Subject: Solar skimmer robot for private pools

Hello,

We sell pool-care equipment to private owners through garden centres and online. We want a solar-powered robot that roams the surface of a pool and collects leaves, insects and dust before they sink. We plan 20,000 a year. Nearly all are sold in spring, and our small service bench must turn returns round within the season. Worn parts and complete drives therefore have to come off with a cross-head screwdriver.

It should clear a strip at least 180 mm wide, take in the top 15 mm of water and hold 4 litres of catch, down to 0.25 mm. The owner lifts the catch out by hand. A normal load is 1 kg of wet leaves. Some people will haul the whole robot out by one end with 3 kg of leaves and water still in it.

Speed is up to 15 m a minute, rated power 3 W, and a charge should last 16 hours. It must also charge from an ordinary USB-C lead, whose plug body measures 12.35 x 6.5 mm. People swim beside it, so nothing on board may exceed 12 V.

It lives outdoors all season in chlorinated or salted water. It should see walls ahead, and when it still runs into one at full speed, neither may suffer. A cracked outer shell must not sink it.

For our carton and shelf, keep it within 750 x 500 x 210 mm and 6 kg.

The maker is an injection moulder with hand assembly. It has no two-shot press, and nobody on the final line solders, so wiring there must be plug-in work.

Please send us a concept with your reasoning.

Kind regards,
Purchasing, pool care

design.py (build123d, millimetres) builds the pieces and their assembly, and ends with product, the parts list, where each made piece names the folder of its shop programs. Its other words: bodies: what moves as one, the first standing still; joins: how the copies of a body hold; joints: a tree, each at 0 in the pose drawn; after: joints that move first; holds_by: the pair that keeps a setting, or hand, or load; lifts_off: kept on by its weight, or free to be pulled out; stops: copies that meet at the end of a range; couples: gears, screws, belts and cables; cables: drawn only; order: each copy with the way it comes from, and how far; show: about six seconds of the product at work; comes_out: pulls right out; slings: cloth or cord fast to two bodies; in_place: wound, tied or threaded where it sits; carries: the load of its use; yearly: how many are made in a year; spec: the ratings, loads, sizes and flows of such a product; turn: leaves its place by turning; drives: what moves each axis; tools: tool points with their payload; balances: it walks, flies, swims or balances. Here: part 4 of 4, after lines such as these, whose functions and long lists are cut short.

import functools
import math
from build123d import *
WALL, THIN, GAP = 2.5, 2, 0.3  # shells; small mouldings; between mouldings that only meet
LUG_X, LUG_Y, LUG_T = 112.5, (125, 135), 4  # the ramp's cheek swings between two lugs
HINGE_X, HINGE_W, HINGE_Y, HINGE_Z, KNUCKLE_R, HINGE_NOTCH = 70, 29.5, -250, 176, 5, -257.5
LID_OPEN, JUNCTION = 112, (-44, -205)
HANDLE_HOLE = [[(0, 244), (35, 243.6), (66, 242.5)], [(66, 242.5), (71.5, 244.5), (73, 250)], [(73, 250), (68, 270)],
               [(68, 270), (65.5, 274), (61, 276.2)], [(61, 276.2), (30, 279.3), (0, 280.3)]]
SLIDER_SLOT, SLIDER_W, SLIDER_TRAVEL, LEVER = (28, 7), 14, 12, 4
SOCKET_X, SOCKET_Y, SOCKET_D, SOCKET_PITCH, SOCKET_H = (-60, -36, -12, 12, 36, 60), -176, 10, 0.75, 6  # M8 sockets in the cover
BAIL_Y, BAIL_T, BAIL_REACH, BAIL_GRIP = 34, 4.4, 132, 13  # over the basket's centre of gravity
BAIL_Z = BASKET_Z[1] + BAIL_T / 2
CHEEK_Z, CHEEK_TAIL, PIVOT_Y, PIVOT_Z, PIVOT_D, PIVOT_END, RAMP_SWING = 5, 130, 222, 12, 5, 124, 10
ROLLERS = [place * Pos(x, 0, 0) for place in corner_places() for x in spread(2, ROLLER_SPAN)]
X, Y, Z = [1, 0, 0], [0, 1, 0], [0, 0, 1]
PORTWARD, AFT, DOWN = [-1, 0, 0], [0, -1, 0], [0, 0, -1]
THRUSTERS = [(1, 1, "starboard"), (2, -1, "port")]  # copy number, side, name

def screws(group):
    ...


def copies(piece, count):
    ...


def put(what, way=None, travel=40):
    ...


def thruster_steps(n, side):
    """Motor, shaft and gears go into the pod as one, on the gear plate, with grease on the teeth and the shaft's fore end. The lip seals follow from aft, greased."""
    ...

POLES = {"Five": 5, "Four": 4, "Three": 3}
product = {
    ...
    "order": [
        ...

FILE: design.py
        {"group": "basket", "steps": [put("Basket-1"), put("Filter mesh-1", Z, 110), {"group": "flap", "steps": [put("Flap-1"), put("Flap float-1", AFT)]},
                                      {"put": ["@flap"], "path": [[0, -5, 0], [0, 0, 90]]}, put("Bail-1", Z), put(["Pivot pin-1", "Pivot pin-3"], X), put(["Pivot pin-2", "Pivot pin-4"], PORTWARD)]},
        put("@basket", Z, 200),
        {"group": "lid", "steps": [put("Lid frame-1"), put("Solar panel-1", DOWN), put("Lid liner-1", DOWN), put(screws("liner"), DOWN),
                                   put("Latch strike-1", DOWN), put(screws("strike"), DOWN), put("Window-1", Z), put("Hinge pin-1", X, 70), put("Hinge pin-2", PORTWARD, 70)]},
        {"put": ["@lid"], "turn": {"at": [0, HINGE_Y, HINGE_Z], "axis": X, "angle": 60}, "path": [[0, 18, 0], [0, 0, 60]]},  # half open, it hooks in under the deck
        put(copies("Hinge keeper", 2), DOWN, 60), put(screws("keepers"), DOWN),
        {"put": ["Starboard stay-1", "Port stay-1"], "in_place": "tied"},  # their upper knots are tied before the liner is screwed on
        put("Stern fascia-1", AFT, 70), put(screws("fascia"), DOWN),
        {"group": "cover", "steps": [put("Box cover-1"), put([f"{name}-pole socket-{n}" for name in POLES for n in (1, 2)], DOWN), put(copies("Socket nut", len(SOCKET_X)), Z), put("Vent membrane-1", Z)]},
        {"group": "box", "steps": [  # wired, shut and leak-tested on the bench
            put("Electronics box-1"), {"put": ["USB socket-1"], "path": [[0, 20, 0], [0, 0, 40]]}, put("USB nut-1", AFT), put(["Switch body-1", "Switch lever-1"], AFT), put("Main board-1", Z),
            put(screws("board"), Z), put("Battery pack-1", Z), put("Battery pad-1", Z), put("Box gasket-1", Z), put("@cover", Z), put(screws("cover"), Z)]},
        *[step for n, s, name in THRUSTERS for step in thruster_steps(n, s)],
        {"group": "stern", "steps": [  # box and thrusters come out on this plate, by four plugs and four screws
            put("Stern plate-1"), put("@box", Z, 90), put(screws("box"), DOWN), put("@thruster 1", DOWN, 70), put("@thruster 2", DOWN, 70), put(screws("pods"), DOWN),
            {"put": ["Starboard guard-1", "Port guard-1"], "path": [[0, -5, 0], [0, 0, -80]]}, put(screws("guards"), DOWN, 80), put(copies("Five-pole plug", 2), Z),
            put(copies("Four-pole plug", 2) + copies("Three-pole plug", 2), Z)]},  # these four go in last, through the hatch under the open lid
        put("@stern", DOWN, 160), put(screws("plate"), DOWN, 140), put(["Slider-1", "Port plug-1"], AFT), put(copies("Skid", 2), DOWN), put(screws("skids"), DOWN),
        {"put": ["Intake ramp-1"], "path": [[0, LUG_Y[1] - CHEEK_TAIL + GAP, 0], [0, 0, -60]]}, put(["Starboard pivot block-1", "Port pivot block-1"], DOWN), put(screws("blocks"), DOWN),
    ],
    "show": [
        {"move": {"switch": SLIDER_TRAVEL}, "seconds": 0.4},
        {"move": {"starboard propeller": 1080, "port propeller": 1080, "flap": 60}, "seconds": 1.5, "steady": True},
        {"move": {"starboard propeller": 1800, "port propeller": 360, "flap": 0, **{f"roller {k + 1}": 360 for k in range(len(ROLLERS))}}, "seconds": 1.2, "steady": True},
        {"move": {"switch": 0, "lid": LID_OPEN}, "seconds": 1.2},
        {"move": {"bail": 90}, "seconds": 0.5},
        {"move": {"basket": 200}, "seconds": 1.2},
    ],
    "spec": {"size": [452, 660, 190], "grams": 5300, "volts": 3.7, "watts": 3, "run_hours": 16, "loads": [
        {"on": "Roller-5", "newtons": 120, "way": AFT},  # into the wall at 15 m a minute
        {"on": "Deck-1", "newtons": 85, "way": Y, "at": [0, HANDLE_HOLE[-1][-1][1], 165]},  # hung from the bow handle, with 3 kg of leaves and water
        {"on": "Bail-1", "newtons": 35, "way": AFT, "at": [0, BAIL_Y - BAIL_REACH, BAIL_Z]},  # the full basket, along the bail's legs
    ]},
}
